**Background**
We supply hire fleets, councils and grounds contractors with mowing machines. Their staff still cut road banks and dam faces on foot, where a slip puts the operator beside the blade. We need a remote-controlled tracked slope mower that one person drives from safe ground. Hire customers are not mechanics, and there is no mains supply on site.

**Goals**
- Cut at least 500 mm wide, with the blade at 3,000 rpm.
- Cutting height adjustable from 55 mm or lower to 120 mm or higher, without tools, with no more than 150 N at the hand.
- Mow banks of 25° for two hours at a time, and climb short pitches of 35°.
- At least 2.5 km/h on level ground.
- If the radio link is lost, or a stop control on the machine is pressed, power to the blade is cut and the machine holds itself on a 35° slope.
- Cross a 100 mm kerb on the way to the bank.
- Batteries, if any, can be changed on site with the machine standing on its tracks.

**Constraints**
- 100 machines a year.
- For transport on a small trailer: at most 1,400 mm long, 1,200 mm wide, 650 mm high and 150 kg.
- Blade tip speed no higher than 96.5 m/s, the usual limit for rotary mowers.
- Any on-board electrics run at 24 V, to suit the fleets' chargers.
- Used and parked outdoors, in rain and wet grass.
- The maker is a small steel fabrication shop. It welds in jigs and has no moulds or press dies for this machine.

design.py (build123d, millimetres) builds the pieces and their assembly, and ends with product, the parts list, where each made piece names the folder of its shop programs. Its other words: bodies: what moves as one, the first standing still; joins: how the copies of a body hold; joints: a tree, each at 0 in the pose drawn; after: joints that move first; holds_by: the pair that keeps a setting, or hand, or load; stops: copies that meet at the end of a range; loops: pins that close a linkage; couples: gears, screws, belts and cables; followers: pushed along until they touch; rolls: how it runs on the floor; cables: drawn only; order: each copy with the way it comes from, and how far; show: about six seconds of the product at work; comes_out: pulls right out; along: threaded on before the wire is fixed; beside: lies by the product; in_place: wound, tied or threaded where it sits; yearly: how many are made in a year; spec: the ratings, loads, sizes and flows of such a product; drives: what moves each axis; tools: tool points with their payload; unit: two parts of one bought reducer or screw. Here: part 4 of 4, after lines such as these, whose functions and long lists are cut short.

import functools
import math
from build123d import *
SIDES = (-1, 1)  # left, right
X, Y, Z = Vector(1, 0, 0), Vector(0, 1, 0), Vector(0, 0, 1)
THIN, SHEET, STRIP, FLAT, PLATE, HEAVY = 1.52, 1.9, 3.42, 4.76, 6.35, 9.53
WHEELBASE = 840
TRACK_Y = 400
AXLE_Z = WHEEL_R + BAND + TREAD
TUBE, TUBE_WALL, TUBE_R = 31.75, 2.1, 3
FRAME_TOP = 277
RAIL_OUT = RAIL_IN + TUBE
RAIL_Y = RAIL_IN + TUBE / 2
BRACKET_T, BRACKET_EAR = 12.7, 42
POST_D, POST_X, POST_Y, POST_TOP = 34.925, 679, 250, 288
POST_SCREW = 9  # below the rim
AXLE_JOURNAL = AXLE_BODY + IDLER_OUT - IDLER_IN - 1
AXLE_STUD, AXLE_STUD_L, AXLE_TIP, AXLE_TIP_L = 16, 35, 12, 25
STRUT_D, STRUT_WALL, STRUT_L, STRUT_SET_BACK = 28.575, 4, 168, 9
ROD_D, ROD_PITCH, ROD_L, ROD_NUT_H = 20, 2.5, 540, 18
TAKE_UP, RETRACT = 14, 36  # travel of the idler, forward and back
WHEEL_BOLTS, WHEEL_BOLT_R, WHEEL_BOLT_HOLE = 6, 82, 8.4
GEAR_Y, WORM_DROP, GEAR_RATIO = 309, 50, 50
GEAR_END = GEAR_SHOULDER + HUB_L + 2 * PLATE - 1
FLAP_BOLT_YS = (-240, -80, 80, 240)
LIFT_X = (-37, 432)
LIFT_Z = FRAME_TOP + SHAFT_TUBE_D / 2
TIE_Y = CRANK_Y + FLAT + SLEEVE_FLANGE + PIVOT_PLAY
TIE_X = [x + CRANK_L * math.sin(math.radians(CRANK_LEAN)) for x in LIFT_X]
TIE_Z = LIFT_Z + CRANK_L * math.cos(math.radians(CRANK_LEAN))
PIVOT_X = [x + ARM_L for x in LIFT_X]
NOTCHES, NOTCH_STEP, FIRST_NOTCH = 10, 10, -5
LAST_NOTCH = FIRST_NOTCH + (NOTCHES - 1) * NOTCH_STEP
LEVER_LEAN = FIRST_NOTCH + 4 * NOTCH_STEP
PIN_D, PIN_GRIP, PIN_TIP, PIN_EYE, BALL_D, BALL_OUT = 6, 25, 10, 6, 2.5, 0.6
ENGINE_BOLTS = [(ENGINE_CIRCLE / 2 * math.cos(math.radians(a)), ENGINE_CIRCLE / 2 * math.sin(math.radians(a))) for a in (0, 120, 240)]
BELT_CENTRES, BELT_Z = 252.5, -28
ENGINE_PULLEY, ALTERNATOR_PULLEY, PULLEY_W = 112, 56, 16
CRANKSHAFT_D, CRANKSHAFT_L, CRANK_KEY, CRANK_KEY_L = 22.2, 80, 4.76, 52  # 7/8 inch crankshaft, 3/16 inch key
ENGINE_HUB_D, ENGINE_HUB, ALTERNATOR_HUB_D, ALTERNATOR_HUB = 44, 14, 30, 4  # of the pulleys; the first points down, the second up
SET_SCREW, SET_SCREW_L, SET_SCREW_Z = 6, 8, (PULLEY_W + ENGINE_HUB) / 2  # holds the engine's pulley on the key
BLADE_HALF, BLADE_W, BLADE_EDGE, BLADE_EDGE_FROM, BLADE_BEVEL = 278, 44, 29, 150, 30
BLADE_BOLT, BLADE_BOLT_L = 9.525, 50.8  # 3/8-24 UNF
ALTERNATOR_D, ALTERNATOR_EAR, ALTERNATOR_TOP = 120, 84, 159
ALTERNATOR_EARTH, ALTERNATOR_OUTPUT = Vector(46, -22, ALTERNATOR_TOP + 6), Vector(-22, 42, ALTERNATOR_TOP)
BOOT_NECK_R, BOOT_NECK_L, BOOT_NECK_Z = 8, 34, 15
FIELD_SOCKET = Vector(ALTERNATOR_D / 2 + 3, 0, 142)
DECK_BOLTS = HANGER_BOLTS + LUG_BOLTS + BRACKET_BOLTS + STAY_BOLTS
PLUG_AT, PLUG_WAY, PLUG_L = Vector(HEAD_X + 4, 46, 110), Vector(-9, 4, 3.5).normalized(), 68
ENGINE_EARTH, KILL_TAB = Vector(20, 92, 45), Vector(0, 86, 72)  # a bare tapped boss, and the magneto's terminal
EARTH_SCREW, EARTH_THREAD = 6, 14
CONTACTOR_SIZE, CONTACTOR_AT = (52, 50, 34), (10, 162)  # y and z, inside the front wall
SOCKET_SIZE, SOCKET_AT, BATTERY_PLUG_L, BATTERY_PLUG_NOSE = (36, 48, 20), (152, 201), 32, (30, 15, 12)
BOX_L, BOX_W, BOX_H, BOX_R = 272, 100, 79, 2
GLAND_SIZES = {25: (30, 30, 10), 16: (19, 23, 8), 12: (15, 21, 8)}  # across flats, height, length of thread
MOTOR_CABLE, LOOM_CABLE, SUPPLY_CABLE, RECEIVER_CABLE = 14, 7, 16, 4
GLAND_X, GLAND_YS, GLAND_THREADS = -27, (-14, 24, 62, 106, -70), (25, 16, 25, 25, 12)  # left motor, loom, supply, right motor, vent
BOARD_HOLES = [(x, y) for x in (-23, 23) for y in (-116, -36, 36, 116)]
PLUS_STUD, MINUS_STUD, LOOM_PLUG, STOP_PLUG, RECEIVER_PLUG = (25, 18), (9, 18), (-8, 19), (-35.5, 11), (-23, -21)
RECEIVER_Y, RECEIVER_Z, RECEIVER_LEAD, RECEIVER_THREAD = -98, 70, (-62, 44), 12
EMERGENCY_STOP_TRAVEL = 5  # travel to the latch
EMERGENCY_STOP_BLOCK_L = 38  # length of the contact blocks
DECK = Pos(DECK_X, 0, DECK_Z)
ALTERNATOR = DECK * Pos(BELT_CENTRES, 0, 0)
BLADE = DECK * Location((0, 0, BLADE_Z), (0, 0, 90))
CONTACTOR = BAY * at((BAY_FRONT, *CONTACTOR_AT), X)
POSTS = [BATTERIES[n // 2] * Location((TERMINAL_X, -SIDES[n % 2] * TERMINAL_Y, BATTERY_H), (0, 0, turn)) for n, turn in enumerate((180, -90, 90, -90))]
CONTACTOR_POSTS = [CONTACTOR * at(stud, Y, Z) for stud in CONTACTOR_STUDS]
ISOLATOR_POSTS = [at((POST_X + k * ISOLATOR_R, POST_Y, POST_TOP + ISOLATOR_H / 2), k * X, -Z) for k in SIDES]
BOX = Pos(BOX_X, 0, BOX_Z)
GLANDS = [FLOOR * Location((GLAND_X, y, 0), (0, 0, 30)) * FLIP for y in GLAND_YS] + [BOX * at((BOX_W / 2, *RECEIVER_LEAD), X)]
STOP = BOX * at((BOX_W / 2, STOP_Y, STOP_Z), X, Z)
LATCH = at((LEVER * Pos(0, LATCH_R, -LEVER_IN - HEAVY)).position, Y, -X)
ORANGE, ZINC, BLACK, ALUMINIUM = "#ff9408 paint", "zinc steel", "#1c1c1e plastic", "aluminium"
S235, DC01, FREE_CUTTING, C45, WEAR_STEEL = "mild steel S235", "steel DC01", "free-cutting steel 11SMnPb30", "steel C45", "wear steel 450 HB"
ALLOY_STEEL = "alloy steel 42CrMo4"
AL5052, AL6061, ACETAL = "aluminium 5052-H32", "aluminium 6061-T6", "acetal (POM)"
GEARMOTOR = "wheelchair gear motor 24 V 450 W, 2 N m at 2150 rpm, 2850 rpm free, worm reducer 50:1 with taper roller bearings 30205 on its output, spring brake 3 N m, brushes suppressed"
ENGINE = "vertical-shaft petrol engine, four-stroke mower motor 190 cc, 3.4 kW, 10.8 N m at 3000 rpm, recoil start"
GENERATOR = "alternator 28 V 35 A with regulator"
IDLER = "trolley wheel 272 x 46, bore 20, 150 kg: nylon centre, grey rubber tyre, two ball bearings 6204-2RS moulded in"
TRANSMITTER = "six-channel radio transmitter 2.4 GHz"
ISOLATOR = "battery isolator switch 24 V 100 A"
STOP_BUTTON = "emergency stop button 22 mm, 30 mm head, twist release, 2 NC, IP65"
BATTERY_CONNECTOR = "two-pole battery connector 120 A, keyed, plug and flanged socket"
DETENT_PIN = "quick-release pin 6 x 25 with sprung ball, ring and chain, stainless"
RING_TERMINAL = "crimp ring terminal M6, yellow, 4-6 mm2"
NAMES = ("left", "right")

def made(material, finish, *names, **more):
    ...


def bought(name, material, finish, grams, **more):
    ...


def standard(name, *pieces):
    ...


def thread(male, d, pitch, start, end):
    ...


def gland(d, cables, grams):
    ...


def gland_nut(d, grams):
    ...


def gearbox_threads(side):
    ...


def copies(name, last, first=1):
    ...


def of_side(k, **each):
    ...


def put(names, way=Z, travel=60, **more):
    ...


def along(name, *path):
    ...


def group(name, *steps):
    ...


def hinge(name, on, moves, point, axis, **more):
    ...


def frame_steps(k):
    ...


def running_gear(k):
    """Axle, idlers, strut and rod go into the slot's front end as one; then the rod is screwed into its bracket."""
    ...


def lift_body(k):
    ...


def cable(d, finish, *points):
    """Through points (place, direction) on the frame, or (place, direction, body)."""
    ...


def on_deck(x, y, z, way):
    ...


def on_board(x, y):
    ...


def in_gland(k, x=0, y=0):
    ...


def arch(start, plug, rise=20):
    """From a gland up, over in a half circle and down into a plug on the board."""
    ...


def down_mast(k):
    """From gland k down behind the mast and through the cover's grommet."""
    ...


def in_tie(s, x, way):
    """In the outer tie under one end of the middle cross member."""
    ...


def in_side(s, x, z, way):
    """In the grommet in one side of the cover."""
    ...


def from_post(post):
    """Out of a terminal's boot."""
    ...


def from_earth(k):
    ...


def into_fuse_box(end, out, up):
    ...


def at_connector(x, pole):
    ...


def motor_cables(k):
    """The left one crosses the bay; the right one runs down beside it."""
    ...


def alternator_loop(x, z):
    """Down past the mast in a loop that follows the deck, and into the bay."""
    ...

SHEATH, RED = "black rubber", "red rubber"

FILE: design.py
COIL_PLUG = CONTACTOR.position + (CONTACTOR_SIZE[2], 0, -12)
FORK = down_mast(2)[-1][0]  # where the supply cable's sheath ends
SOCKET_END, PLUG_END = -SOCKET_SIZE[1] / 2, SOCKET_SIZE[1] / 2 + BATTERY_PLUG_L


ENGINE_PIECES = [f"{name}-1" for name in ("Engine crankcase", "Engine cowl", "Fan grille", "Air cleaner", "Fuel tank", "Fuel cap", "Valve cover", "Spark plug", "Carburettor",
                                          "Silencer", "Oil filler", "Dipstick", "Starter handle")] + of_side(0, Grille_screw=4, Choke_screw=2)
RADIO_PIECES = ["Transmitter case-1", "Transmitter bezels-1", *copies("Transmitter stick", 2)]
STOP_PIECES = [f"Emergency stop {name}-1" for name in ("body", "head", "ring", "contacts")]
LEVER_PIECES = ["Lever hub-1", "Lever pin-1", "Height lever-1", "Lever grip-1", "Grip plug-1", "Lever clevis-1"]
ARM_COLLARS, CRANK_COLLARS = (2, 3, 5, 6), (1, 4)
FRAME_TIES = [*copies("Cable tie", 2), "Inner cable tie-1"]
PIN_OUT = 26  # the height pin is clear of the sector

product = {
    "name": "Remote-controlled tracked slope mower",
    "yearly": 100,
    "pieces": {
        **made(S235, ORANGE, "Side rail", "Front tube", "Tube cap", "Middle cross member", "Rear cross member", "Outrigger", "Outrigger beam", "Beam end plate",
               "Motor plate", "Motor gusset", "Guard lug", "Idler gusset", "Axle guide", "Shaft tube", "Sector", "Mast", "Mast plate", "Isolator post", "Tension eye", "Tension tube",
               "Shaft collar", "Lever hub", "Lift arm", "Lift crank", "Tie bar", "Height lever", "Lever grip", "Lever clevis", "Deck hanger", "Deck lug",
               "Alternator bracket", "Alternator pillar", "Belt stay", "Battery strap", "Front toe bar", "Rear toe bar", "Flap strip"),
        **made(S235, ORANGE, "Strut bracket", threads=[thread(False, ROD_D, ROD_PITCH, (0, 0, -BRACKET_T / 2), (0, 0, BRACKET_T / 2))]),
        **made(ALLOY_STEEL, ORANGE, "Front lift shaft", "Rear lift shaft"),
        **made(DC01, ORANGE, "Battery cover", "Bay front wall", "Bay bulkhead", "Deck", "Belt guard", "Battery tray"),
        **made(S235, "black paint", "Hub plate", "Wheel hub", "Motor guard"),
        **made(S235, ZINC, "Blade washer", "Hub washer"),
        **made(FREE_CUTTING, ZINC, "Pivot sleeve", "Blade adapter"),
        **made(C45, ZINC, "Idler axle", threads=[thread(True, AXLE_STUD, 2, (0, 0, 1 - HEAVY), (0, 0, -AXLE_STUD_L)),
                                                 thread(True, AXLE_TIP, 1.75, (0, 0, AXLE_JOURNAL + 3), (0, 0, AXLE_JOURNAL + AXLE_TIP_L))]),
        **made(C45, ZINC, "Engine pulley", threads=[thread(False, SET_SCREW, 1, (ENGINE_HUB_D / 2, 0, SET_SCREW_Z), ((CRANKSHAFT_D + CRANK_KEY) / 2, 0, SET_SCREW_Z))]),
        **made(C45, ZINC, "Alternator pulley"),
        **made(WEAR_STEEL, "black paint", "Blade"),
        **made(AL6061, ALUMINIUM, "Guide disc"),
        **made(AL5052, ALUMINIUM, "Control box", "Box end", "Box mount", "Box floor"),
        **made(ACETAL, BLACK, "Sprocket"),
        **made(ACETAL, "white plastic", "Shaft bush"),
        **made("foam", "black foam", "Battery pad"),
        **made("FR4", "green", "Controller board"),
        "Track": bought("rubber track 160 x 93.3 x 28, a toothed belt with steel cords", "rubber", "#3c3f44 rubber", 11500),
        "V-belt": bought("cogged V-belt ZX29.5, 10 x 6, datum length 772", "rubber", "black rubber", 47),
        "Stone flap": bought("rubber sheet 5 mm with fabric ply, cut to 612 x 69, slit and punched", "rubber", "black rubber", 250),
        "Left gearbox case": bought(GEARMOTOR, "aluminium A380", ALUMINIUM, 1700, threads=gearbox_threads(-1)),
        "Right gearbox case": bought(GEARMOTOR, "aluminium A380", ALUMINIUM, 1700, threads=gearbox_threads(1)),
        "Output shaft": bought(GEARMOTOR, C45, "steel", 1250, threads=[thread(False, 8, 1.25, (0, 0, GEAR_END), (0, 0, GEAR_END - 22))]),
        "Output bearing": bought(GEARMOTOR, "bearing steel 100Cr6", "steel", 150),
        "Output seal": bought(GEARMOTOR, "rubber NBR", "black rubber", 8),
        "Motor stator": bought(GEARMOTOR, S235, "black paint", 2300),
        "Motor armature": bought(GEARMOTOR, C45, "copper", 2000),
        "Armature bearing": bought(GEARMOTOR, "bearing steel 100Cr6", "steel", 21),
        "Motor brake": bought(GEARMOTOR, S235, "black paint", 600),
        "Freewheel lever": bought(GEARMOTOR, S235, ZINC, 40),
        "Freewheel knob": bought(GEARMOTOR, "PA6", BLACK, 3),
        "Engine crankcase": bought(ENGINE, "aluminium A380", "dark grey paint", 6400, threads=[
            *[thread(False, 8, 1.25, (x, y, 0), (x, y, 22)) for x, y in ENGINE_BOLTS], thread(False, EARTH_SCREW, 1, ENGINE_EARTH, ENGINE_EARTH - EARTH_THREAD * Y)]),
        "Engine crankshaft": bought(ENGINE, "ductile iron", "blackened steel", 3600, threads=[thread(False, BLADE_BOLT, 1.058, (0, 0, -CRANKSHAFT_L), (0, 0, 30 - CRANKSHAFT_L))]),
        "Engine cowl": bought(ENGINE, "PP", "#cfd2da plastic", 600),
        "Fan grille": bought(ENGINE, "PP", "#34383f plastic", 450),
        "Air cleaner": bought(ENGINE, "PP", BLACK, 400),
        "Fuel tank": bought(ENGINE, "HDPE", BLACK, 1300),
        "Fuel cap": bought(ENGINE, "HDPE", BLACK, 40),
        "Valve cover": bought(ENGINE, DC01, "black paint", 150),
        "Spark plug": bought(ENGINE, DC01, ZINC, 70),
        "Carburettor": bought(ENGINE, "aluminium A380", ALUMINIUM, 300),
        "Silencer": bought(ENGINE, DC01, "dark grey paint", 600),
        "Oil filler": bought(ENGINE, "PA6", BLACK, 40),
        "Dipstick": bought(ENGINE, "PA6", "yellow plastic", 25),
        "Starter handle": bought(ENGINE, "PP", BLACK, 50),
        "Grille screw": bought(ENGINE, S235, ZINC, 3),
        "Choke screw": bought(ENGINE, S235, ZINC, 3),
        "Alternator housing": bought(GENERATOR, "aluminium A380", ALUMINIUM, 2200, threads=[thread(False, EARTH_SCREW, 1, ALTERNATOR_EARTH, ALTERNATOR_EARTH - EARTH_THREAD * Z)]),
        "Alternator rotor": bought(GENERATOR, C45, "steel", 1500, threads=[thread(True, 12, 1.75, (0, 0, BELT_Z - PULLEY_W / 2 + 1), (0, 0, BELT_Z - PULLEY_W / 2 - 17))]),
        "Terminal boot": bought(GENERATOR, "rubber EPDM", "#d8303a rubber", 10),
        "Earth terminal": bought(RING_TERMINAL, "copper", "tin", 1.5),
        "Earth terminal sleeve": bought(RING_TERMINAL, "PA6", "yellow plastic", 0.2),
        "Battery": bought("sealed lead-acid traction battery 6-DZM-14, 12 V 14 Ah at the 2 h rate, 151 x 98 x 100", "ABS", BLACK, 4600),
        "Contactor": bought("DC contactor 100 A, coil 24 V 8 W", "PA6-GF30 V0", BLACK, 350),
        "Fuse box": bought("sealed fuse box 32 V: main fuse 80 A, plus busbar with key fuse 5 A, minus busbar", "PA6-GF30 V0", BLACK, 180),
        "Battery socket": bought(BATTERY_CONNECTOR, "PC", "grey plastic", 50),
        "Battery plug": bought(BATTERY_CONNECTOR, "PC", "grey plastic", 40),
        "Battery boot": bought("battery terminal boot", "rubber EPDM", "black rubber", 3),
        "Stud boot": bought("insulating boot for a stud terminal", "rubber EPDM", "black rubber", 3),
        "Battery isolator": bought(ISOLATOR, "aluminium A380", ALUMINIUM, 160, threads=[thread(False, 5, 0.8, (0, POST_D / 2 - TUBE_WALL - 0.15, -POST_SCREW), (0, 4, -POST_SCREW))]),
        "Isolator knob": bought(ISOLATOR, "PA6", BLACK, 10),
        "Emergency stop body": bought(STOP_BUTTON, "PA6", BLACK, 14, threads=[thread(True, 22, 1.5, (0, 0, -13), (0, 0, -0.5))]),
        "Emergency stop head": bought(STOP_BUTTON, "PA6", "red plastic", 9),
        "Emergency stop ring": bought(STOP_BUTTON, "PA6", "grey plastic", 4, threads=[thread(False, 22, 1.5, (0, 0, -8), (0, 0, -2))]),
        "Emergency stop contacts": bought(STOP_BUTTON, "PA6", "grey plastic", 28),
        "Radio receiver": bought("six-channel radio receiver 2.4 GHz, 5 V, waterproof, with fail-safe", "ABS", "#1688d0 plastic", 12),
        "Transmitter case": bought(TRANSMITTER, "ABS", BLACK, 640),
        "Transmitter bezels": bought(TRANSMITTER, "ABS", "#c8ccd4 plastic", 40),
        "Transmitter stick": bought(TRANSMITTER, AL6061, ALUMINIUM, 8),
        "Cable gland": gland(GLAND_THREADS[0], "9 to 17", 19),
        "Supply gland": gland(GLAND_THREADS[2], "9 to 17", 19),
        "Loom gland": gland(GLAND_THREADS[1], "4.5 to 10", 7),
        "Receiver gland": gland(RECEIVER_THREAD, "3.5 to 7", 4),
        "Box vent": bought("membrane vent M12 x 1.5, nylon, IP68", "PA6", BLACK, 3, threads=[thread(True, 12, 1.5, (0, 0, 0), (0, 0, -GLAND_SIZES[12][2]))]),
        "Gland nut": gland_nut(GLAND_THREADS[0], 3),
        "Loom gland nut": gland_nut(GLAND_THREADS[1], 1.3),
        "Small gland nut": gland_nut(RECEIVER_THREAD, 1),
        "Floor seal": bought("polyurethane sealant, 11 ml from the cartridge", "rubber", "grey rubber", 13),
        "Thermal pad": bought("thermal gap pad 62 x 27 x 5, acrylic, self-adhesive, insulating, 3 W/m K, Shore 00 20", "rubber", "grey rubber", 20),
        "Cover grommet": bought("rubber grommet for a 40 mm hole, 40 x 32, 2 mm panel", "rubber", "black rubber", 6),
        "Side grommet": bought("rubber grommet for a 30 mm hole, 30 x 24, 2 mm panel", "rubber", "black rubber", 3),
        "Motor cable grommet": bought("rubber grommet for a 25 mm hole, 25 x 19, 2 mm panel", "rubber", "black rubber", 2.5),
        **{name: bought("cable tie 7.6 x 200, nylon, 540 N", "PA6", "white plastic", 2, flexible=True) for name in ("Cable tie", "Inner cable tie")},
        "Boot tie": bought("cable tie 3.6 x 100, nylon, 180 N", "PA6", "white plastic", 0.4, flexible=True),
        "Grip plug": bought("tube end plug for tube dia. 19 x 1.6, ribbed", "LDPE", BLACK, 2, flexible=True),
        "Height pin": bought(DETENT_PIN, "stainless steel 304", "stainless steel", 10),
        "Detent ball": bought(DETENT_PIN, "stainless steel 420", "stainless steel", 0.064),
        "Pull ring": bought(DETENT_PIN, "stainless steel 304", "stainless steel", 1),
        "Spring pin": bought("slotted spring pin ISO 8752 5 x 20, heavy duty, 17.54 kN", "spring steel", "oiled spring steel", 2),
        "Lever pin": bought("slotted spring pin ISO 8752 5 x 24, heavy duty, 17.54 kN", "spring steel", "oiled spring steel", 2.3),
        "Wheel key": bought("parallel key DIN6885 A 6 x 6 x 50, steel C45", C45, "bright steel", 14),
        "Alternator key": bought("parallel key DIN6885 A 5 x 5 x 12, steel C45", C45, "bright steel", 2),
        "Crankshaft key": bought("parallel key 3/16 x 3/16 x 2 inch, steel C45", C45, "bright steel", 9),
        "Blade bolt": bought("hexagon bolt 3/8-24 UNF x 2, grade 8, thread lock", "bolt steel 23MnB4", ZINC, 36, threads=[thread(True, BLADE_BOLT, 1.058, (0, 0, 0), (0, 0, -BLADE_BOLT_L))]),
        "Idler wheel": bought(IDLER, "PA6-GF30", "#dcdce8 plastic", 665),
        "Idler tyre": bought(IDLER, "rubber EPDM", "#b9bcc4 rubber", 500),
        "Idler bearing outer ring": bought(IDLER, "bearing steel 100Cr6", "steel", 72),
        "Idler bearing inner ring": bought(IDLER, "bearing steel 100Cr6", "steel", 36),
        "Bearing spacer": bought(IDLER, S235, ZINC, 26),
        "Axle washer": bought("heavy washer DIN 7349, 13 x 30 x 6, steel 200 HV", C45, ZINC, 27),
        "Sprocket sleeve": bought("steel spacer 1/2 x 1 inch for a 5/16 bolt, 12.7 x 8.2 x 25.4", FREE_CUTTING, ZINC, 15),
        "Tension rod": {"bought": f"ROD M20x{ROD_L}", "finish": "black zinc"},
        **standard("ISO4032 M20", "Rod lock nut", "Tension nut"),
        **standard("ISO4017 M6x16", "Guard bolt", "Tray bolt"),
        **standard("ISO4017 M6x50", "Flap bolt"),
        **standard("ISO4017 M6x10, thread lock", "Strap bolt"),
        **standard("ISO4017 M6x12, thread lock", "Motor guard bolt", "Earth screw"),
        **standard("ISO4762 M6x16, thread lock", "Mast bolt"),
        **standard("ISO4026 M6x8, thread lock", "Pulley set screw"),
        **standard("ISO4017 M8x20", "Deck bolt"),
        **standard("ISO4017 M8x20, thread lock", "Engine bolt"),
        **standard("ISO4017 M8x25, thread lock", "Hub bolt", "Gearbox bolt"),
        **standard("ISO4017 M8x25", "Pivot bolt"),
        **standard("ISO4017 M8x30", "Stay bolt"),
        **standard("ISO4017 M8x80", "Wheel bolt"),
        **standard("ISO4017 M10x30, thread lock", "Pillar bolt"),
        **standard("ISO10511 M4", "Switchgear nut"),
        **standard("ISO7040 M6", "Guard nut", "Tray nut", "Flap nut"),
        **standard("ISO7040 M8", "Wheel nut", "Pivot nut", "Deck nut", "Stay nut"),
        **standard("ISO7040 M12", "Axle nut", "Pulley nut"),
        **standard("ISO7040 M16", "Guide nut"),
        **standard("ISO7089 M8", "Pivot washer", "Stay washer"),
        **standard("ISO7089 M10", "Pillar washer"),
        **standard("ISO7089 M12", "Pulley washer"),
        **standard("ISO7089 M16", "Guide washer"),
        **standard("ISO7045 M3x6, thread lock", "Board screw"),
        **standard("ISO7045 M4x8, nylon patch", "Box screw", "Cover screw"),  # a liquid thread lock would crack the polycarbonate socket
        **standard("ISO7045 M4x12", "Switchgear screw"),
        **standard("ISO7045 M5x10, thread lock", "Isolator screw"),
        **standard("ISO2338 6x12", "Drive pin"),
        **standard("CLINCH M4", "Floor clinch nut", "Cover clinch nut"),
        **standard("CLINCH M6", "Mount clinch nut", "Strap clinch nut", "Motor guard clinch nut"),
        **standard("STANDOFF M3x6", "Board standoff"),
    },
    "bodies": {
        "frame": ["Side rail-1"],
        **{f"{side} drive wheel": of_side(k, Guide_disc=2, Sprocket=2, Hub_plate=1, Wheel_hub=1, Wheel_bolt=WHEEL_BOLTS, Wheel_nut=WHEEL_BOLTS, Wheel_key=1, Hub_washer=1,
                                          Hub_bolt=1, Output_shaft=1, Sprocket_sleeve=2 * WHEEL_BOLTS) for k, side in enumerate(NAMES)},
        **{f"{side} armature": of_side(k, Motor_armature=1) for k, side in enumerate(NAMES)},
        **{f"{side} slider": of_side(k, Idler_axle=1, Idler_bearing_inner_ring=4, Bearing_spacer=2, Guide_washer=1, Guide_nut=1, Axle_washer=1, Axle_nut=1, Tension_eye=1,
                                     Tension_tube=1) for k, side in enumerate(NAMES)},
        **{f"{side} tension nuts": of_side(k, Tension_nut=2) for k, side in enumerate(NAMES)},
        **{f"{NAMES[n // 2]} {('inner', 'outer')[n % 2]} idler": of_side(n, Idler_wheel=1, Idler_tyre=1, Idler_bearing_outer_ring=2) for n in range(4)},
        "front shaft": ["Front lift shaft-1", *lift_body(0), *LEVER_PIECES],
        "rear shaft": ["Rear lift shaft-1", *lift_body(1)],
        "tie bar": ["Tie bar-1"],
        "height pin": ["Height pin-1", "Pull ring-1"],
        "detent ball": ["Detent ball-1"],
        "stop button": ["Emergency stop head-1"],
        "isolator knob": ["Isolator knob-1"],
        "deck": ["Deck-1", "Deck hanger-1", *copies("Deck lug", 2), "Alternator bracket-1", "Alternator pillar-1", "Belt stay-1", *copies("Deck bolt", len(DECK_BOLTS)),
                 *copies("Deck nut", len(DECK_BOLTS)), *ENGINE_PIECES, *copies("Engine bolt", 3), "Alternator housing-1", "Terminal boot-1", "Pillar bolt-1", "Stay bolt-1",
                 "Pillar washer-1", "Boot tie-1", *of_side(0, Earth_terminal=2, Earth_terminal_sleeve=2, Earth_screw=2),
                 "Stay washer-1", "Stay nut-1", "V-belt-1", "Belt guard-1", *of_side(0, Guard_bolt=4, Guard_nut=4, Pivot_sleeve=4, Pivot_washer=4, Pivot_bolt=4, Pivot_nut=4)],
        "blade": ["Engine crankshaft-1", "Engine pulley-1", "Crankshaft key-1", "Pulley set screw-1", "Blade adapter-1", *copies("Drive pin", 2), "Blade-1",
                  "Blade washer-1", "Blade bolt-1"],
        "alternator rotor": ["Alternator rotor-1", "Alternator pulley-1", "Alternator key-1", "Pulley washer-1", "Pulley nut-1"],
    },
    "joins": [
        # MIG welds; the aluminium box and its mount are TIG welded
        *[[f"{a}-{n}", f"{b}-{n}", "weld"] for n in (1, 2) for a, b in (
            ("Outrigger", "Side rail"), ("Outrigger beam", "Outrigger"), ("Beam end plate", "Outrigger beam"), ("Strut bracket", "Outrigger beam"), ("Motor plate", "Outrigger"),
            ("Idler gusset", "Side rail"), ("Axle guide", "Idler gusset"), ("Shaft tube", "Side rail"), ("Motor gusset", "Motor plate"),
            ("Tension tube", "Tension eye"), ("Hub plate", "Wheel hub"))],
        *[[f"{a}-{n}", f"{b}-1", "weld"] for n in (1, 2) for a, b in (
            ("Side rail", "Front tube"), ("Side rail", "Middle cross member"), ("Side rail", "Rear cross member"), ("Tube cap", "Front tube"), ("Motor plate", "Rear cross member"),
            ("Motor gusset", "Rear cross member"), ("Axle guide", "Front toe bar"), ("Motor plate", "Rear toe bar"))],
        *[[f"Shaft tube-{n + 2}", f"Side rail-{n}", "weld"] for n in (1, 2)],
        *[[lug, f"Outrigger-{k + 1}", "weld"] for k in (0, 1) for lug in of_side(k, Guard_lug=2)],
        *[[f"{a}-1", b, "weld"] for a, b in (
            ("Sector", "Side rail-2"), ("Mast", "Middle cross member-1"), ("Mast plate", "Mast-1"), ("Isolator post", "Outrigger-2"), ("Battery cover", "Middle cross member-1"),
            ("Battery cover", "Rear cross member-1"), ("Height lever", "Lever hub-1"), ("Lever grip", "Height lever-1"), ("Lever clevis", "Height lever-1"),
            ("Bay front wall", "Battery cover-1"), ("Bay front wall", "Middle cross member-1"), ("Bay bulkhead", "Battery cover-1"),
            ("Alternator pillar", "Alternator bracket-1"), ("Box mount", "Control box-1"), ("Control box", "Box end-1"), ("Control box", "Box end-2"))],
        *[[f"Lift arm-{n + 1}", f"Shaft collar-{collar}", "weld"] for n, collar in enumerate(ARM_COLLARS)],
        *[[f"Lift crank-{n + 1}", f"Shaft collar-{collar}", "weld"] for n, collar in enumerate(CRANK_COLLARS)],
        *[[f"Spring pin-{n}", f"Shaft collar-{n}", "press"] for n in range(1, 7)],
        *[[f"Spring pin-{n}", "Front lift shaft-1" if n < 4 else "Rear lift shaft-1", "press"] for n in range(1, 7)],
        ["Lever pin-1", "Lever hub-1", "press"], ["Lever pin-1", "Front lift shaft-1", "press"],
        *[[f"Shaft bush-{n}", f"Shaft tube-{n}", "press"] for n in range(1, 5)],
        *[[sleeve, f"Sprocket-{n + 1}", "press"] for n in range(4) for sleeve in of_side(n, Sprocket_sleeve=WHEEL_BOLTS)],
        *[[pin, "Blade adapter-1", "press"] for pin in copies("Drive pin", 2)],
        # Clinch nuts and standoffs are pressed until the sheet flows into their grooves
        *[[nut, "Box mount-1", "press"] for nut in copies("Mount clinch nut", 2)],
        *[[nut, f"Motor guard-{k + 1}", "press"] for k in (0, 1) for nut in of_side(k, Motor_guard_clinch_nut=4)],
        ["Strap clinch nut-1", "Battery tray-1", "press"], *[[nut, "Battery cover-1", "press"] for nut in copies("Cover clinch nut", 4)],
        *[[f"Battery boot-{n}", f"Battery-{(n + 1) // 2}", "press"] for n in range(1, 5)],
        *[[f"Stud boot-{n}", "Contactor-1" if n < 3 else "Battery isolator-1", "press"] for n in range(1, 5)],
        *[[nut, "Box floor-1", "press"] for nut in copies("Floor clinch nut", 4) + copies("Board standoff", len(BOARD_HOLES))],
        *[[tie, "Middle cross member-1", "tie"] for tie in FRAME_TIES], ["Boot tie-1", "Terminal boot-1", "tie"],
        ["Grip plug-1", "Lever grip-1", "press"], ["Battery pad-1", "Battery strap-1", "glue"], *[[pad, "Battery tray-1", "glue"] for pad in copies("Battery pad", 3, 2)],
        ["Radio receiver-1", "Control box-1", "glue"],  # double-sided foam tape
        *[["Floor seal-1", piece, "glue"] for piece in ("Box floor-1", "Control box-1", *copies("Box end", 2))],
        *[[pad, "Box floor-1", "glue"] for pad in copies("Thermal pad", 2)],
    ],
    "joints": [
        *[joint for k, (side, s) in enumerate(zip(NAMES, SIDES)) for joint in (
            hinge(f"{side} drive", "frame", f"{side} drive wheel", (WHEELBASE, s * TRACK_Y, AXLE_Z), -Y),
            hinge(f"{side} motor", "frame", f"{side} armature", (WHEELBASE, s * GEAR_Y, AXLE_Z - WORM_DROP), X),
            {"name": f"{side} adjuster", "type": "screw", "on": "frame", "moves": f"{side} tension nuts", "at": (STRUT_L, s * TRACK_Y, AXLE_Z), "axis": X, "pitch": ROD_PITCH,
             "range": [-TAKE_UP / ROD_PITCH * 360, RETRACT / ROD_PITCH * 360]},  # as far as the idler follows; the nuts can run on along the rod
            {"name": f"{side} tensioner", "type": "slide", "on": "frame", "moves": f"{side} slider", "at": (0, s * TRACK_Y, AXLE_Z), "axis": X, "range": [-TAKE_UP, RETRACT],
             "holds_by": [f"Guide washer-{k + 1}", f"Axle guide-{k + 1}"]},
            *[hinge(f"{side} {place} idler", f"{side} slider", f"{side} {place} idler", (0, s * TRACK_Y, AXLE_Z), -Y) for place in ("inner", "outer")])],
        hinge("lift", "frame", "front shaft", (LIFT_X[0], 0, LIFT_Z), Y, range=[FIRST_NOTCH - LEVER_LEAN, LAST_NOTCH - LEVER_LEAN], after={"detent ball": BALL_OUT, "height pin": PIN_OUT},
              holds_by=["Height pin-1", "Sector-1"]),
        {"name": "height pin", "type": "slide", "on": "front shaft", "moves": "height pin", "at": LATCH.position, "axis": Y, "range": [0, 40], "comes_out": True,
         "after": {"detent ball": BALL_OUT}},
        {"name": "detent ball", "type": "slide", "on": "height pin", "moves": "detent ball", "at": (LATCH * Pos(0, 0, -PIN_GRIP)).position, "axis": X, "range": [0, BALL_OUT]},
        {"name": "stop button", "type": "slide", "on": "frame", "moves": "stop button", "at": STOP.position, "axis": -X, "range": [0, EMERGENCY_STOP_TRAVEL]},
        hinge("isolator", "frame", "isolator knob", (POST_X, POST_Y, POST_TOP), Z, range=[0, 90]),
        hinge("rear lift", "frame", "rear shaft", (LIFT_X[1], 0, LIFT_Z), Y),
        hinge("deck pivot", "front shaft", "deck", (PIVOT_X[0], 0, LIFT_Z), Y),
        hinge("tie bar pivot", "front shaft", "tie bar", (TIE_X[0], TIE_Y, TIE_Z), Y),
        hinge("blade", "deck", "blade", BLADE.position, -Z),
        hinge("alternator", "deck", "alternator rotor", ALTERNATOR.position, -Z),
    ],
    "stops": [
        *[{"joint": "lift", "at": notch - LEVER_LEAN, "between": ["Lever clevis-1", "Sector-1"]} for notch in (FIRST_NOTCH, LAST_NOTCH)],
        *[{"joint": f"{side} tensioner", "at": end, "between": [f"Idler axle-{k + 1}", f"Axle guide-{k + 1}"]} for k, side in enumerate(NAMES) for end in (-TAKE_UP, RETRACT)],
    ],
    # The track's pull keeps the strut against its nuts
    "followers": [{"joint": f"{side} tensioner", "between": [f"Tension tube-{k + 1}", f"Tension nut-{2 * k + 1}"], "toward": 1} for k, side in enumerate(NAMES)],
    "loops": [{"between": ["deck", "rear shaft"], "at": (PIVOT_X[1], 0, LIFT_Z), "axis": Y}, {"between": ["tie bar", "rear shaft"], "at": (TIE_X[1], TIE_Y, TIE_Z), "axis": Y}],
    "couples": [
        *[{"follows": f"{side} motor", "drive": f"{side} drive", "ratio": GEAR_RATIO, "between": [f"Motor armature-{k + 1}", f"Output shaft-{k + 1}"], "unit": True}
          for k, side in enumerate(NAMES)],
        *[{"follows": f"{NAMES[n // 2]} {('inner', 'outer')[n % 2]} idler", "drive": f"{NAMES[n // 2]} drive", "between": [f"Idler tyre-{n + 1}", f"Guide disc-{n + 1}"],
           "belt": f"Track-{n // 2 + 1}"} for n in range(4)],
        {"follows": "alternator", "drive": "blade", "between": ["Alternator pulley-1", "Engine pulley-1"], "belt": "V-belt-1"},
    ],
    "rolls": {"along": -X, "wheels": [[f"{side} drive", f"Guide disc-{2 * k + 1}"] for k, side in enumerate(NAMES)]},
    # Track drives: 2 N m and 3.2 N m through 50:1 at 75 %; the speed is that on the level, and falls to 258 at the rated torque
    "drives": [
        *[{"joint": f"{side} drive", "by": [f"Motor stator-{k + 1}", f"Motor armature-{k + 1}"], "rated": 75, "peak": 120, "speed": 340, "brake": True} for k, side in enumerate(NAMES)],
        {"joint": "blade", "by": ["Engine crankcase-1", "Engine crankshaft-1"], "rated": 10, "peak": 10.8, "speed": 18000},
    ],
    "tools": [{"on": "Blade-1", "at": (BLADE * Pos(BLADE_HALF - 20, 0, 0)).position, "payload_kg": 0}],
    "beside": RADIO_PIECES,
    # Rails. 24 V: two 12 V 14 Ah traction batteries in series, through their plug, the 80 A fuse and the isolator to the fuse box's plus busbar.
    # The 28 V 35 A alternator charges between fuse and isolator. It carries the tracks up a 28 degree slope, and then takes half of the engine's
    # torque from the blade; the batteries give what steeper climbs and turns ask beyond that.
    # 0 V: the fuse box's minus busbar. Crankcase and alternator each have a 6 mm2 earth lead to it, from a bare boss; no coated joint carries current.
    # 24 V drive, 55 A and 85 A at peak: from the busbar through the contactor and the 2 x 10 mm2 supply cable to the board's studs.
    # 24 V key, 0.6 A: from the busbar's 5 A fuse through the loom to the board, which makes 12 V 0.5 A for the gate drivers,
    # 5 V 0.1 A for the receiver and 3.3 V 0.05 A for the controller and the gyro.
    # Each motor, 27 A and 42 A at peak: its H-bridge with shunts, XT60 plug, 2 x 6 mm2 in its motor cable.
    # Each brake, 0.5 A: from the drive rail through a 2 A fuse and one contact of the stop button to a protected low-side switch;
    # two-pin plug, 2 x 0.75 mm2 in the motor cable.
    # Contactor coil, 0.35 A, and ignition relay: from the key rail through the stop button's other contact to low-side switches.
    # The stop button, the isolator or a lost signal drops them all: the bridges go dead, the brakes close and the relay earths the ignition:
    # magneto's terminal, ignition lead, loom, relay, 0 V stud, supply cable, minus busbar, earth lead, crankcase. No switch, fuse or battery plug lies in that loop.
    # Receiver: five-pin plug. The gyro and a thermistor at each bridge are on the board; there are no encoders.
    # The key, field and ignition leads join the loom in a plug at the contactor's coil; plugs and lugs aren't drawn
    "cables": [
        *motor_cables(0), *motor_cables(1),
        cable(SUPPLY_CABLE, SHEATH, *down_mast(2)),
        cable(6, RED, *arch(in_gland(2, 3), on_board(*PLUS_STUD))), cable(6, SHEATH, *arch(in_gland(2, -3), on_board(*MINUS_STUD))),
        cable(6, RED, from_post(CONTACTOR_POSTS[1]), (FORK - 3 * X, Z)),
        cable(6, SHEATH, (FORK + 3 * X, -Z), in_side(1, 4, 7, Y), into_fuse_box(-1, 22, 1)),
        # Batteries, their plug and socket
        cable(6, SHEATH, from_post(POSTS[1]), (from_post(POSTS[2])[0], X)),
        cable(6, RED, from_post(POSTS[0]), ((744, 34, 237), X), ((894, 34, 237), X), ((926, 62, 216), (0, 1, -0.7)), ((894, 92, 193), -X), at_connector(PLUG_END, -1)),
        cable(6, SHEATH, from_post(POSTS[3]), ((894, 62, 237), X), ((914, 77, 223), (0, 1, -0.9)), ((894, 92, 209), -X), at_connector(PLUG_END, 1)),
        *[cable(6, core, at_connector(SOCKET_END, pole), into_fuse_box(1, SOCKET_SIZE[2] / 2, pole * 8)) for pole, core in zip(SIDES, (RED, SHEATH))],
        # Isolator, contactor, key lead and loom
        cable(6, RED, from_post(ISOLATOR_POSTS[0]), ((631, 248, 259), (-0.7, -0.15, -1)), ((628, 218, 220), (-0.2, -1, 0)), in_tie(1, 10, -Y), ((650, 116, 221), (1, -0.4, -0.1)),
              into_fuse_box(-1, 30, 18)),
        cable(6, RED, from_post(ISOLATOR_POSTS[1]), ((740, 226, 232), (1, -1, -0.6)), ((786, 142, 201), -Y), into_fuse_box(1, 28, 0)),
        cable(6, RED, from_post(CONTACTOR_POSTS[0]), ((670, 24, 189), Y), in_side(1, -4, 0, Y), into_fuse_box(-1, 31, -6)),
        cable(4, RED, (COIL_PLUG + 14 * Y, X), ((674, 46, 168), (0, 1, 1)), in_side(1, -3, -7, Y), into_fuse_box(-1, 30, -13)),
        cable(5, SHEATH, *arch(in_gland(1), on_board(*LOOM_PLUG))),
        cable(LOOM_CABLE, SHEATH, *down_mast(1), (COIL_PLUG + (35, 0, 35), -Z), (COIL_PLUG, -X)),
        cable(4, SHEATH, (STOP.position + (-39, -EMERGENCY_STOP_BLOCK_L / 2, 5), -Y), (on_board(*STOP_PLUG) + (1, -4, 21), -Z), (on_board(*STOP_PLUG), -Z)),
        # The receiver's lead hangs in a drip loop before its gland
        cable(RECEIVER_CABLE, SHEATH, (BOX.position + (BOX_W / 2 + 7, RECEIVER_Y, RECEIVER_Z - 13), -Z), (GLANDS[5].position + (24, -18, -34), (1, 1, 0)),
              (GLANDS[5].position + (38, -2, -15), Z), (GLANDS[5].position + 22 * X, -X), (GLANDS[5].position - 8 * X, -X),
              (on_board(*RECEIVER_PLUG) + (-10, -20, 30), (0.1, 1, -0.3)), (on_board(*RECEIVER_PLUG), -Z)),
        # Alternator: output, earth and field
        cable(7, SHEATH, on_deck(*(ALTERNATOR_OUTPUT + (BELT_CENTRES + BOOT_NECK_L, 0, BOOT_NECK_Z)), X), on_deck(BELT_CENTRES + 67, -15, ALTERNATOR_TOP + 14, (0.1, -1, -0.2)),
              *alternator_loop(4, 0), ((681, 10, 195), Y), in_side(1, 4, 0, Y), into_fuse_box(-1, 24, -6)),
        cable(5, SHEATH, from_earth(1), *alternator_loop(4, -7), ((681, 10, 188), Y), in_side(1, 4, -7, Y), into_fuse_box(-1, 22, -13)),
        cable(4, SHEATH, on_deck(*(FIELD_SOCKET + (BELT_CENTRES + 2, -10, 0)), -Y), *alternator_loop(-3, -3), ((674, -30, 166), (0, 1, -0.8)), (COIL_PLUG - 10 * Y, -X)),
        # Engine: earth and ignition, with a slack bight between deck and frame
        cable(5, SHEATH, from_earth(0), on_deck(150, 104, 6, X), on_deck(250, 104, 6, X), ((605, 165, 208), X), into_fuse_box(-1, 30, 10)),
        cable(4, SHEATH, on_deck(*(KILL_TAB + 3 * Y), X), on_deck(160, 104, 11, X), on_deck(250, 104, 11, X), ((605, 159, 208), X), in_side(1, -4, 7, -Y),
              ((672, 52, 203), (1, -1, 0)), ((692, 34, 176), -Z), (COIL_PLUG + 7 * Y, -X)),
        cable(5, "light grey rubber", on_deck(*(PLUG_AT + 48 * PLUG_WAY + 10 * Z), Z), on_deck(-250, 64, 168, (0.3, 0, 1)), on_deck(-220, 66, 186, (1, -0.3, 0))),
        cable(9, SHEATH, on_deck(-5, -125, 122, -Z), on_deck(-70, -120, 46, -X), on_deck(-159, -120, 33, (-1, 0.1, 0.1)), on_deck(-192, -108, 62, (-0.4, 0.4, 1))),
        cable(2.5, "stainless steel", ((-28, RAIL_Y + 4, FRAME_TOP - TUBE), -Z), ((-12, RAIL_Y + 10, 168), (1, 0.5, 0)), ((3, RAIL_OUT + 10, 235), (0, 0.15, 1)),
              ((LATCH * Pos(0, -23.5, PIN_EYE)).position, Z, "height pin")),
    ],
    # Bushes, lift and all bolted parts go on after the weldments are coated
    "order": [
        {"put": ["Rear cross member-1"]}, put(copies("Side rail", 2), -X), put("Middle cross member-1"), put("Front tube-1", -X), *frame_steps(0), *frame_steps(1),
        put("Sector-1", Z, 100), put("Mast-1"), put("Mast plate-1", -X), put("Isolator post-1"), put("Front toe bar-1, Rear toe bar-1", -Z),
        group("battery cover", {"put": ["Battery cover-1"]}, put(copies("Cover clinch nut", 4), -Y, 10), put("Bay bulkhead-1", -X)),
        along("@battery cover", 30 * X, 400 * Z), put("Bay front wall-1", -X),
        group("contactor", {"put": ["Contactor-1"]}, put(copies("Stud boot", 2), Z, 15)), along("@contactor", 25 * X, -120 * Z), put(copies("Switchgear screw", 2), -X, 20),
        put(copies("Switchgear nut", 2), X, 20), put("Cover grommet-1"), put("Side grommet-1, Motor cable grommet-1", -Y, 10), put("Side grommet-2", Y, 10),
        put("Shaft bush-1, Shaft bush-3", Y, 30), put("Shaft bush-2, Shaft bush-4", -Y, 30),
        *[group(f"arm {n + 1}", {"put": [f"Shaft collar-{collar}"]}, put(f"Lift arm-{n + 1}", -SIDES[n % 2] * Y)) for n, collar in enumerate(ARM_COLLARS)],
        *[group(f"crank {n + 1}", {"put": [f"Shaft collar-{collar}"]}, put(f"Lift crank-{n + 1}", -Y)) for n, collar in enumerate(CRANK_COLLARS)],
        group("lever", {"put": ["Height lever-1"]}, put("Lever hub-1", Y), put("Lever clevis-1", -Y), put("Lever grip-1", Z.rotate(Axis.Y, LEVER_LEAN)),
              put("Grip plug-1", Z.rotate(Axis.Y, LEVER_LEAN))),
        *[put(f"@arm {n}") for n in range(1, 5)], put("@lever", Z.rotate(Axis.Y, LEVER_LEAN), 120), put("Front lift shaft-1, Rear lift shaft-1", -Y, 480),
        put("@crank 1", -Y), put("@crank 2", -Y), put([*copies("Spring pin", 6), "Lever pin-1"], Z, 28), put("Height pin-1, Detent ball-1, Pull ring-1", Y, 45),
        put(copies("Pivot sleeve", 6, 5), Y, 15), put("Tie bar-1", Y, 8), put(copies("Pivot washer", 6, 5), Y, 10), put(copies("Pivot bolt", 6, 5), Y, 30),
        put(copies("Pivot nut", 6, 5), -Y, 20), put("Pivot sleeve-1, Pivot sleeve-3", Y, 15), put("Pivot sleeve-2, Pivot sleeve-4", -Y, 15),
        group("alternator mount", {"put": ["Alternator bracket-1"]}, put("Alternator pillar-1", Y)),
        group("deck", {"put": ["Deck-1"]}, put("Deck hanger-1, Deck lug-1, Deck lug-2, Belt stay-1"), put("@alternator mount"), put(copies("Deck bolt", len(DECK_BOLTS)), Z, 25),
              put(copies("Deck nut", len(DECK_BOLTS)), -Z, 20), put(copies("Guard bolt", 4), Z, 20), put([*ENGINE_PIECES, "Engine crankshaft-1"], Z, 200),
              put(copies("Engine bolt", 3), -Z, 25), put("Alternator housing-1, Alternator rotor-1, Terminal boot-1", X + Z, 10, path=[60 * Z, 200 * X]), put("Pillar washer-1", Z, 10),
              put("Pillar bolt-1", Z, 40), *[put(of_side(k, **pieces), way, 20) for k, way in enumerate((Y, Z)) for pieces in (dict(Earth_terminal=1, Earth_terminal_sleeve=1), dict(Earth_screw=1))],
              put("Stay bolt-1", Z, 40), put("Stay washer-1", -Z, 15), put("Stay nut-1", -Z, 15), put("Crankshaft key-1, Alternator key-1", X, 10), put("Engine pulley-1, Alternator pulley-1", -Z, 80),
              put("Pulley set screw-1", X, 15), put("Pulley washer-1", -Z, 20), put("Pulley nut-1", -Z, 20), {"put": ["V-belt-1"], "in_place": "wound"},
              put("Belt guard-1", -Z, 120), put(copies("Guard nut", 4), -Z, 20)),
        along("@deck", -8 * X, -400 * Z),
        *[step for n, s in enumerate(2 * SIDES, 1) for step in (along(f"Pivot washer-{n}", 3 * s * Y, 250 * Z), along(f"Pivot bolt-{n}", 26 * s * Y, 40 * X, 250 * Z),
                                                                along(f"Pivot nut-{n}", -13 * s * Y, -30 * X, 250 * Z))],
        *running_gear(0), *running_gear(1), {"put": copies("Track", 2), "in_place": "wound"},  # levered over the idlers while these are slid back
        group("battery tray", {"put": ["Battery tray-1"]}, put("Strap clinch nut-1", -Z, 10), put(copies("Battery pad", 3, 2))),
        put("@battery tray", X, 300), put(copies("Tray bolt", 4), Z, 20), put(copies("Tray nut", 4), -Z, 20),  # over the rear toe bar
        *[step for n, k in enumerate(SIDES) for step in (put(f"Stone flap-{n + 1}", k * X), put(f"Flap strip-{n + 1}", k * X), put(of_side(n, Flap_bolt=len(FLAP_BOLT_YS)), k * X),
                                                         put(of_side(n, Flap_nut=len(FLAP_BOLT_YS)), -k * X, 15))],
        put("Fuse box-1", Y, 40), put("Battery socket-1, Battery plug-1", Y, 40), put(copies("Cover screw", 4), Y, 20),
        # The batteries are wired to their plug on the bench, and go in from behind with the mower on its tracks
        group("batteries", {"put": ["Battery-1"]}, put("Battery-2", X), put(copies("Battery boot", 4), Z, 15)), put("@batteries", X, 260),
        group("battery strap", {"put": ["Battery strap-1"]}, put("Battery pad-1", -Z, 20)), put("@battery strap", X, 260), put("Strap bolt-1", Z, 20),
        put("Battery isolator-1, Isolator knob-1"), put("Isolator screw-1", Y, 15), put("Stud boot-3", -X, 15), put("Stud boot-4", X, 15),
        group("box floor", {"put": ["Box floor-1"]}, put(copies("Floor clinch nut", 2), X, 10), put(copies("Floor clinch nut", 4, 3), -X, 10),
              put(copies("Board standoff", len(BOARD_HOLES)), -Z, 15), put("Cable gland-1, Cable gland-2, Loom gland-1, Supply gland-1, Box vent-1", -Z, 15),
              put([*copies("Gland nut", 3), "Loom gland nut-1", "Small gland nut-1"], Z, 15), put(copies("Thermal pad", 2)), put("Controller board-1"),
              put(copies("Board screw", len(BOARD_HOLES)), Z, 10)),
        group("control box", {"put": ["Box mount-1"]}, put(copies("Mount clinch nut", 2), X, 10), put("Control box-1", X), put("Box end-1", -Y), put("Box end-2", Y),
              put(STOP_PIECES[:2], X, 30), along(STOP_PIECES[2], -15 * X, -80 * Z), along(STOP_PIECES[3], -2 * X, -80 * Z), put("Receiver gland-1, Radio receiver-1", X, 20),
              along("Small gland nut-2", -15 * X, -80 * Z), put("@box floor", -Z, 80), put(copies("Box screw", 2), -X, 15), put(copies("Box screw", 4, 3), X, 15),
              {"put": ["Floor seal-1"], "in_place": "poured"}),
        put("@control box", X, 80), put(copies("Mast bolt", 2), -X, 25), {"put": [*FRAME_TIES, "Boot tie-1"], "in_place": "tied"},
        group("blade adapter", {"put": ["Blade adapter-1"]}, put(copies("Drive pin", 2), -Z, 20)), put("@blade adapter", -Z, 80), put("Blade-1", -Z), put("Blade washer-1", -Z),
        put("Blade bolt-1", -Z), put(RADIO_PIECES, -Y, 100),
    ],
    "show": [
        {"move": {"detent ball": BALL_OUT}, "seconds": 0.1}, {"move": {"height pin": PIN_OUT}, "seconds": 0.4}, {"move": {"lift": 40}, "seconds": 1}, {"move": {"lift": -30}, "seconds": 1},
        {"move": {"height pin": 0}, "seconds": 0.4}, {"move": {"detent ball": 0}, "seconds": 0.1},
        {"move": {"blade": 3600, "roll": 900}, "seconds": 3, "steady": True},
    ],
    "spec": {"grams": 120000, "size": [1172, None, 536], "volts": 24, "use": "vehicle, outdoor", "rpm": 3000,
             # The deck over a bump at 3 g, a drive at its peak, a hand on the lever
             "loads": [{"on": "Deck-1", "newtons": 1000, "way": -Z, "at": DECK.position + 100 * X}, {"joint": "left drive", "newton_metres": 120},
                       {"joint": "lift", "newtons": 250}]},
}
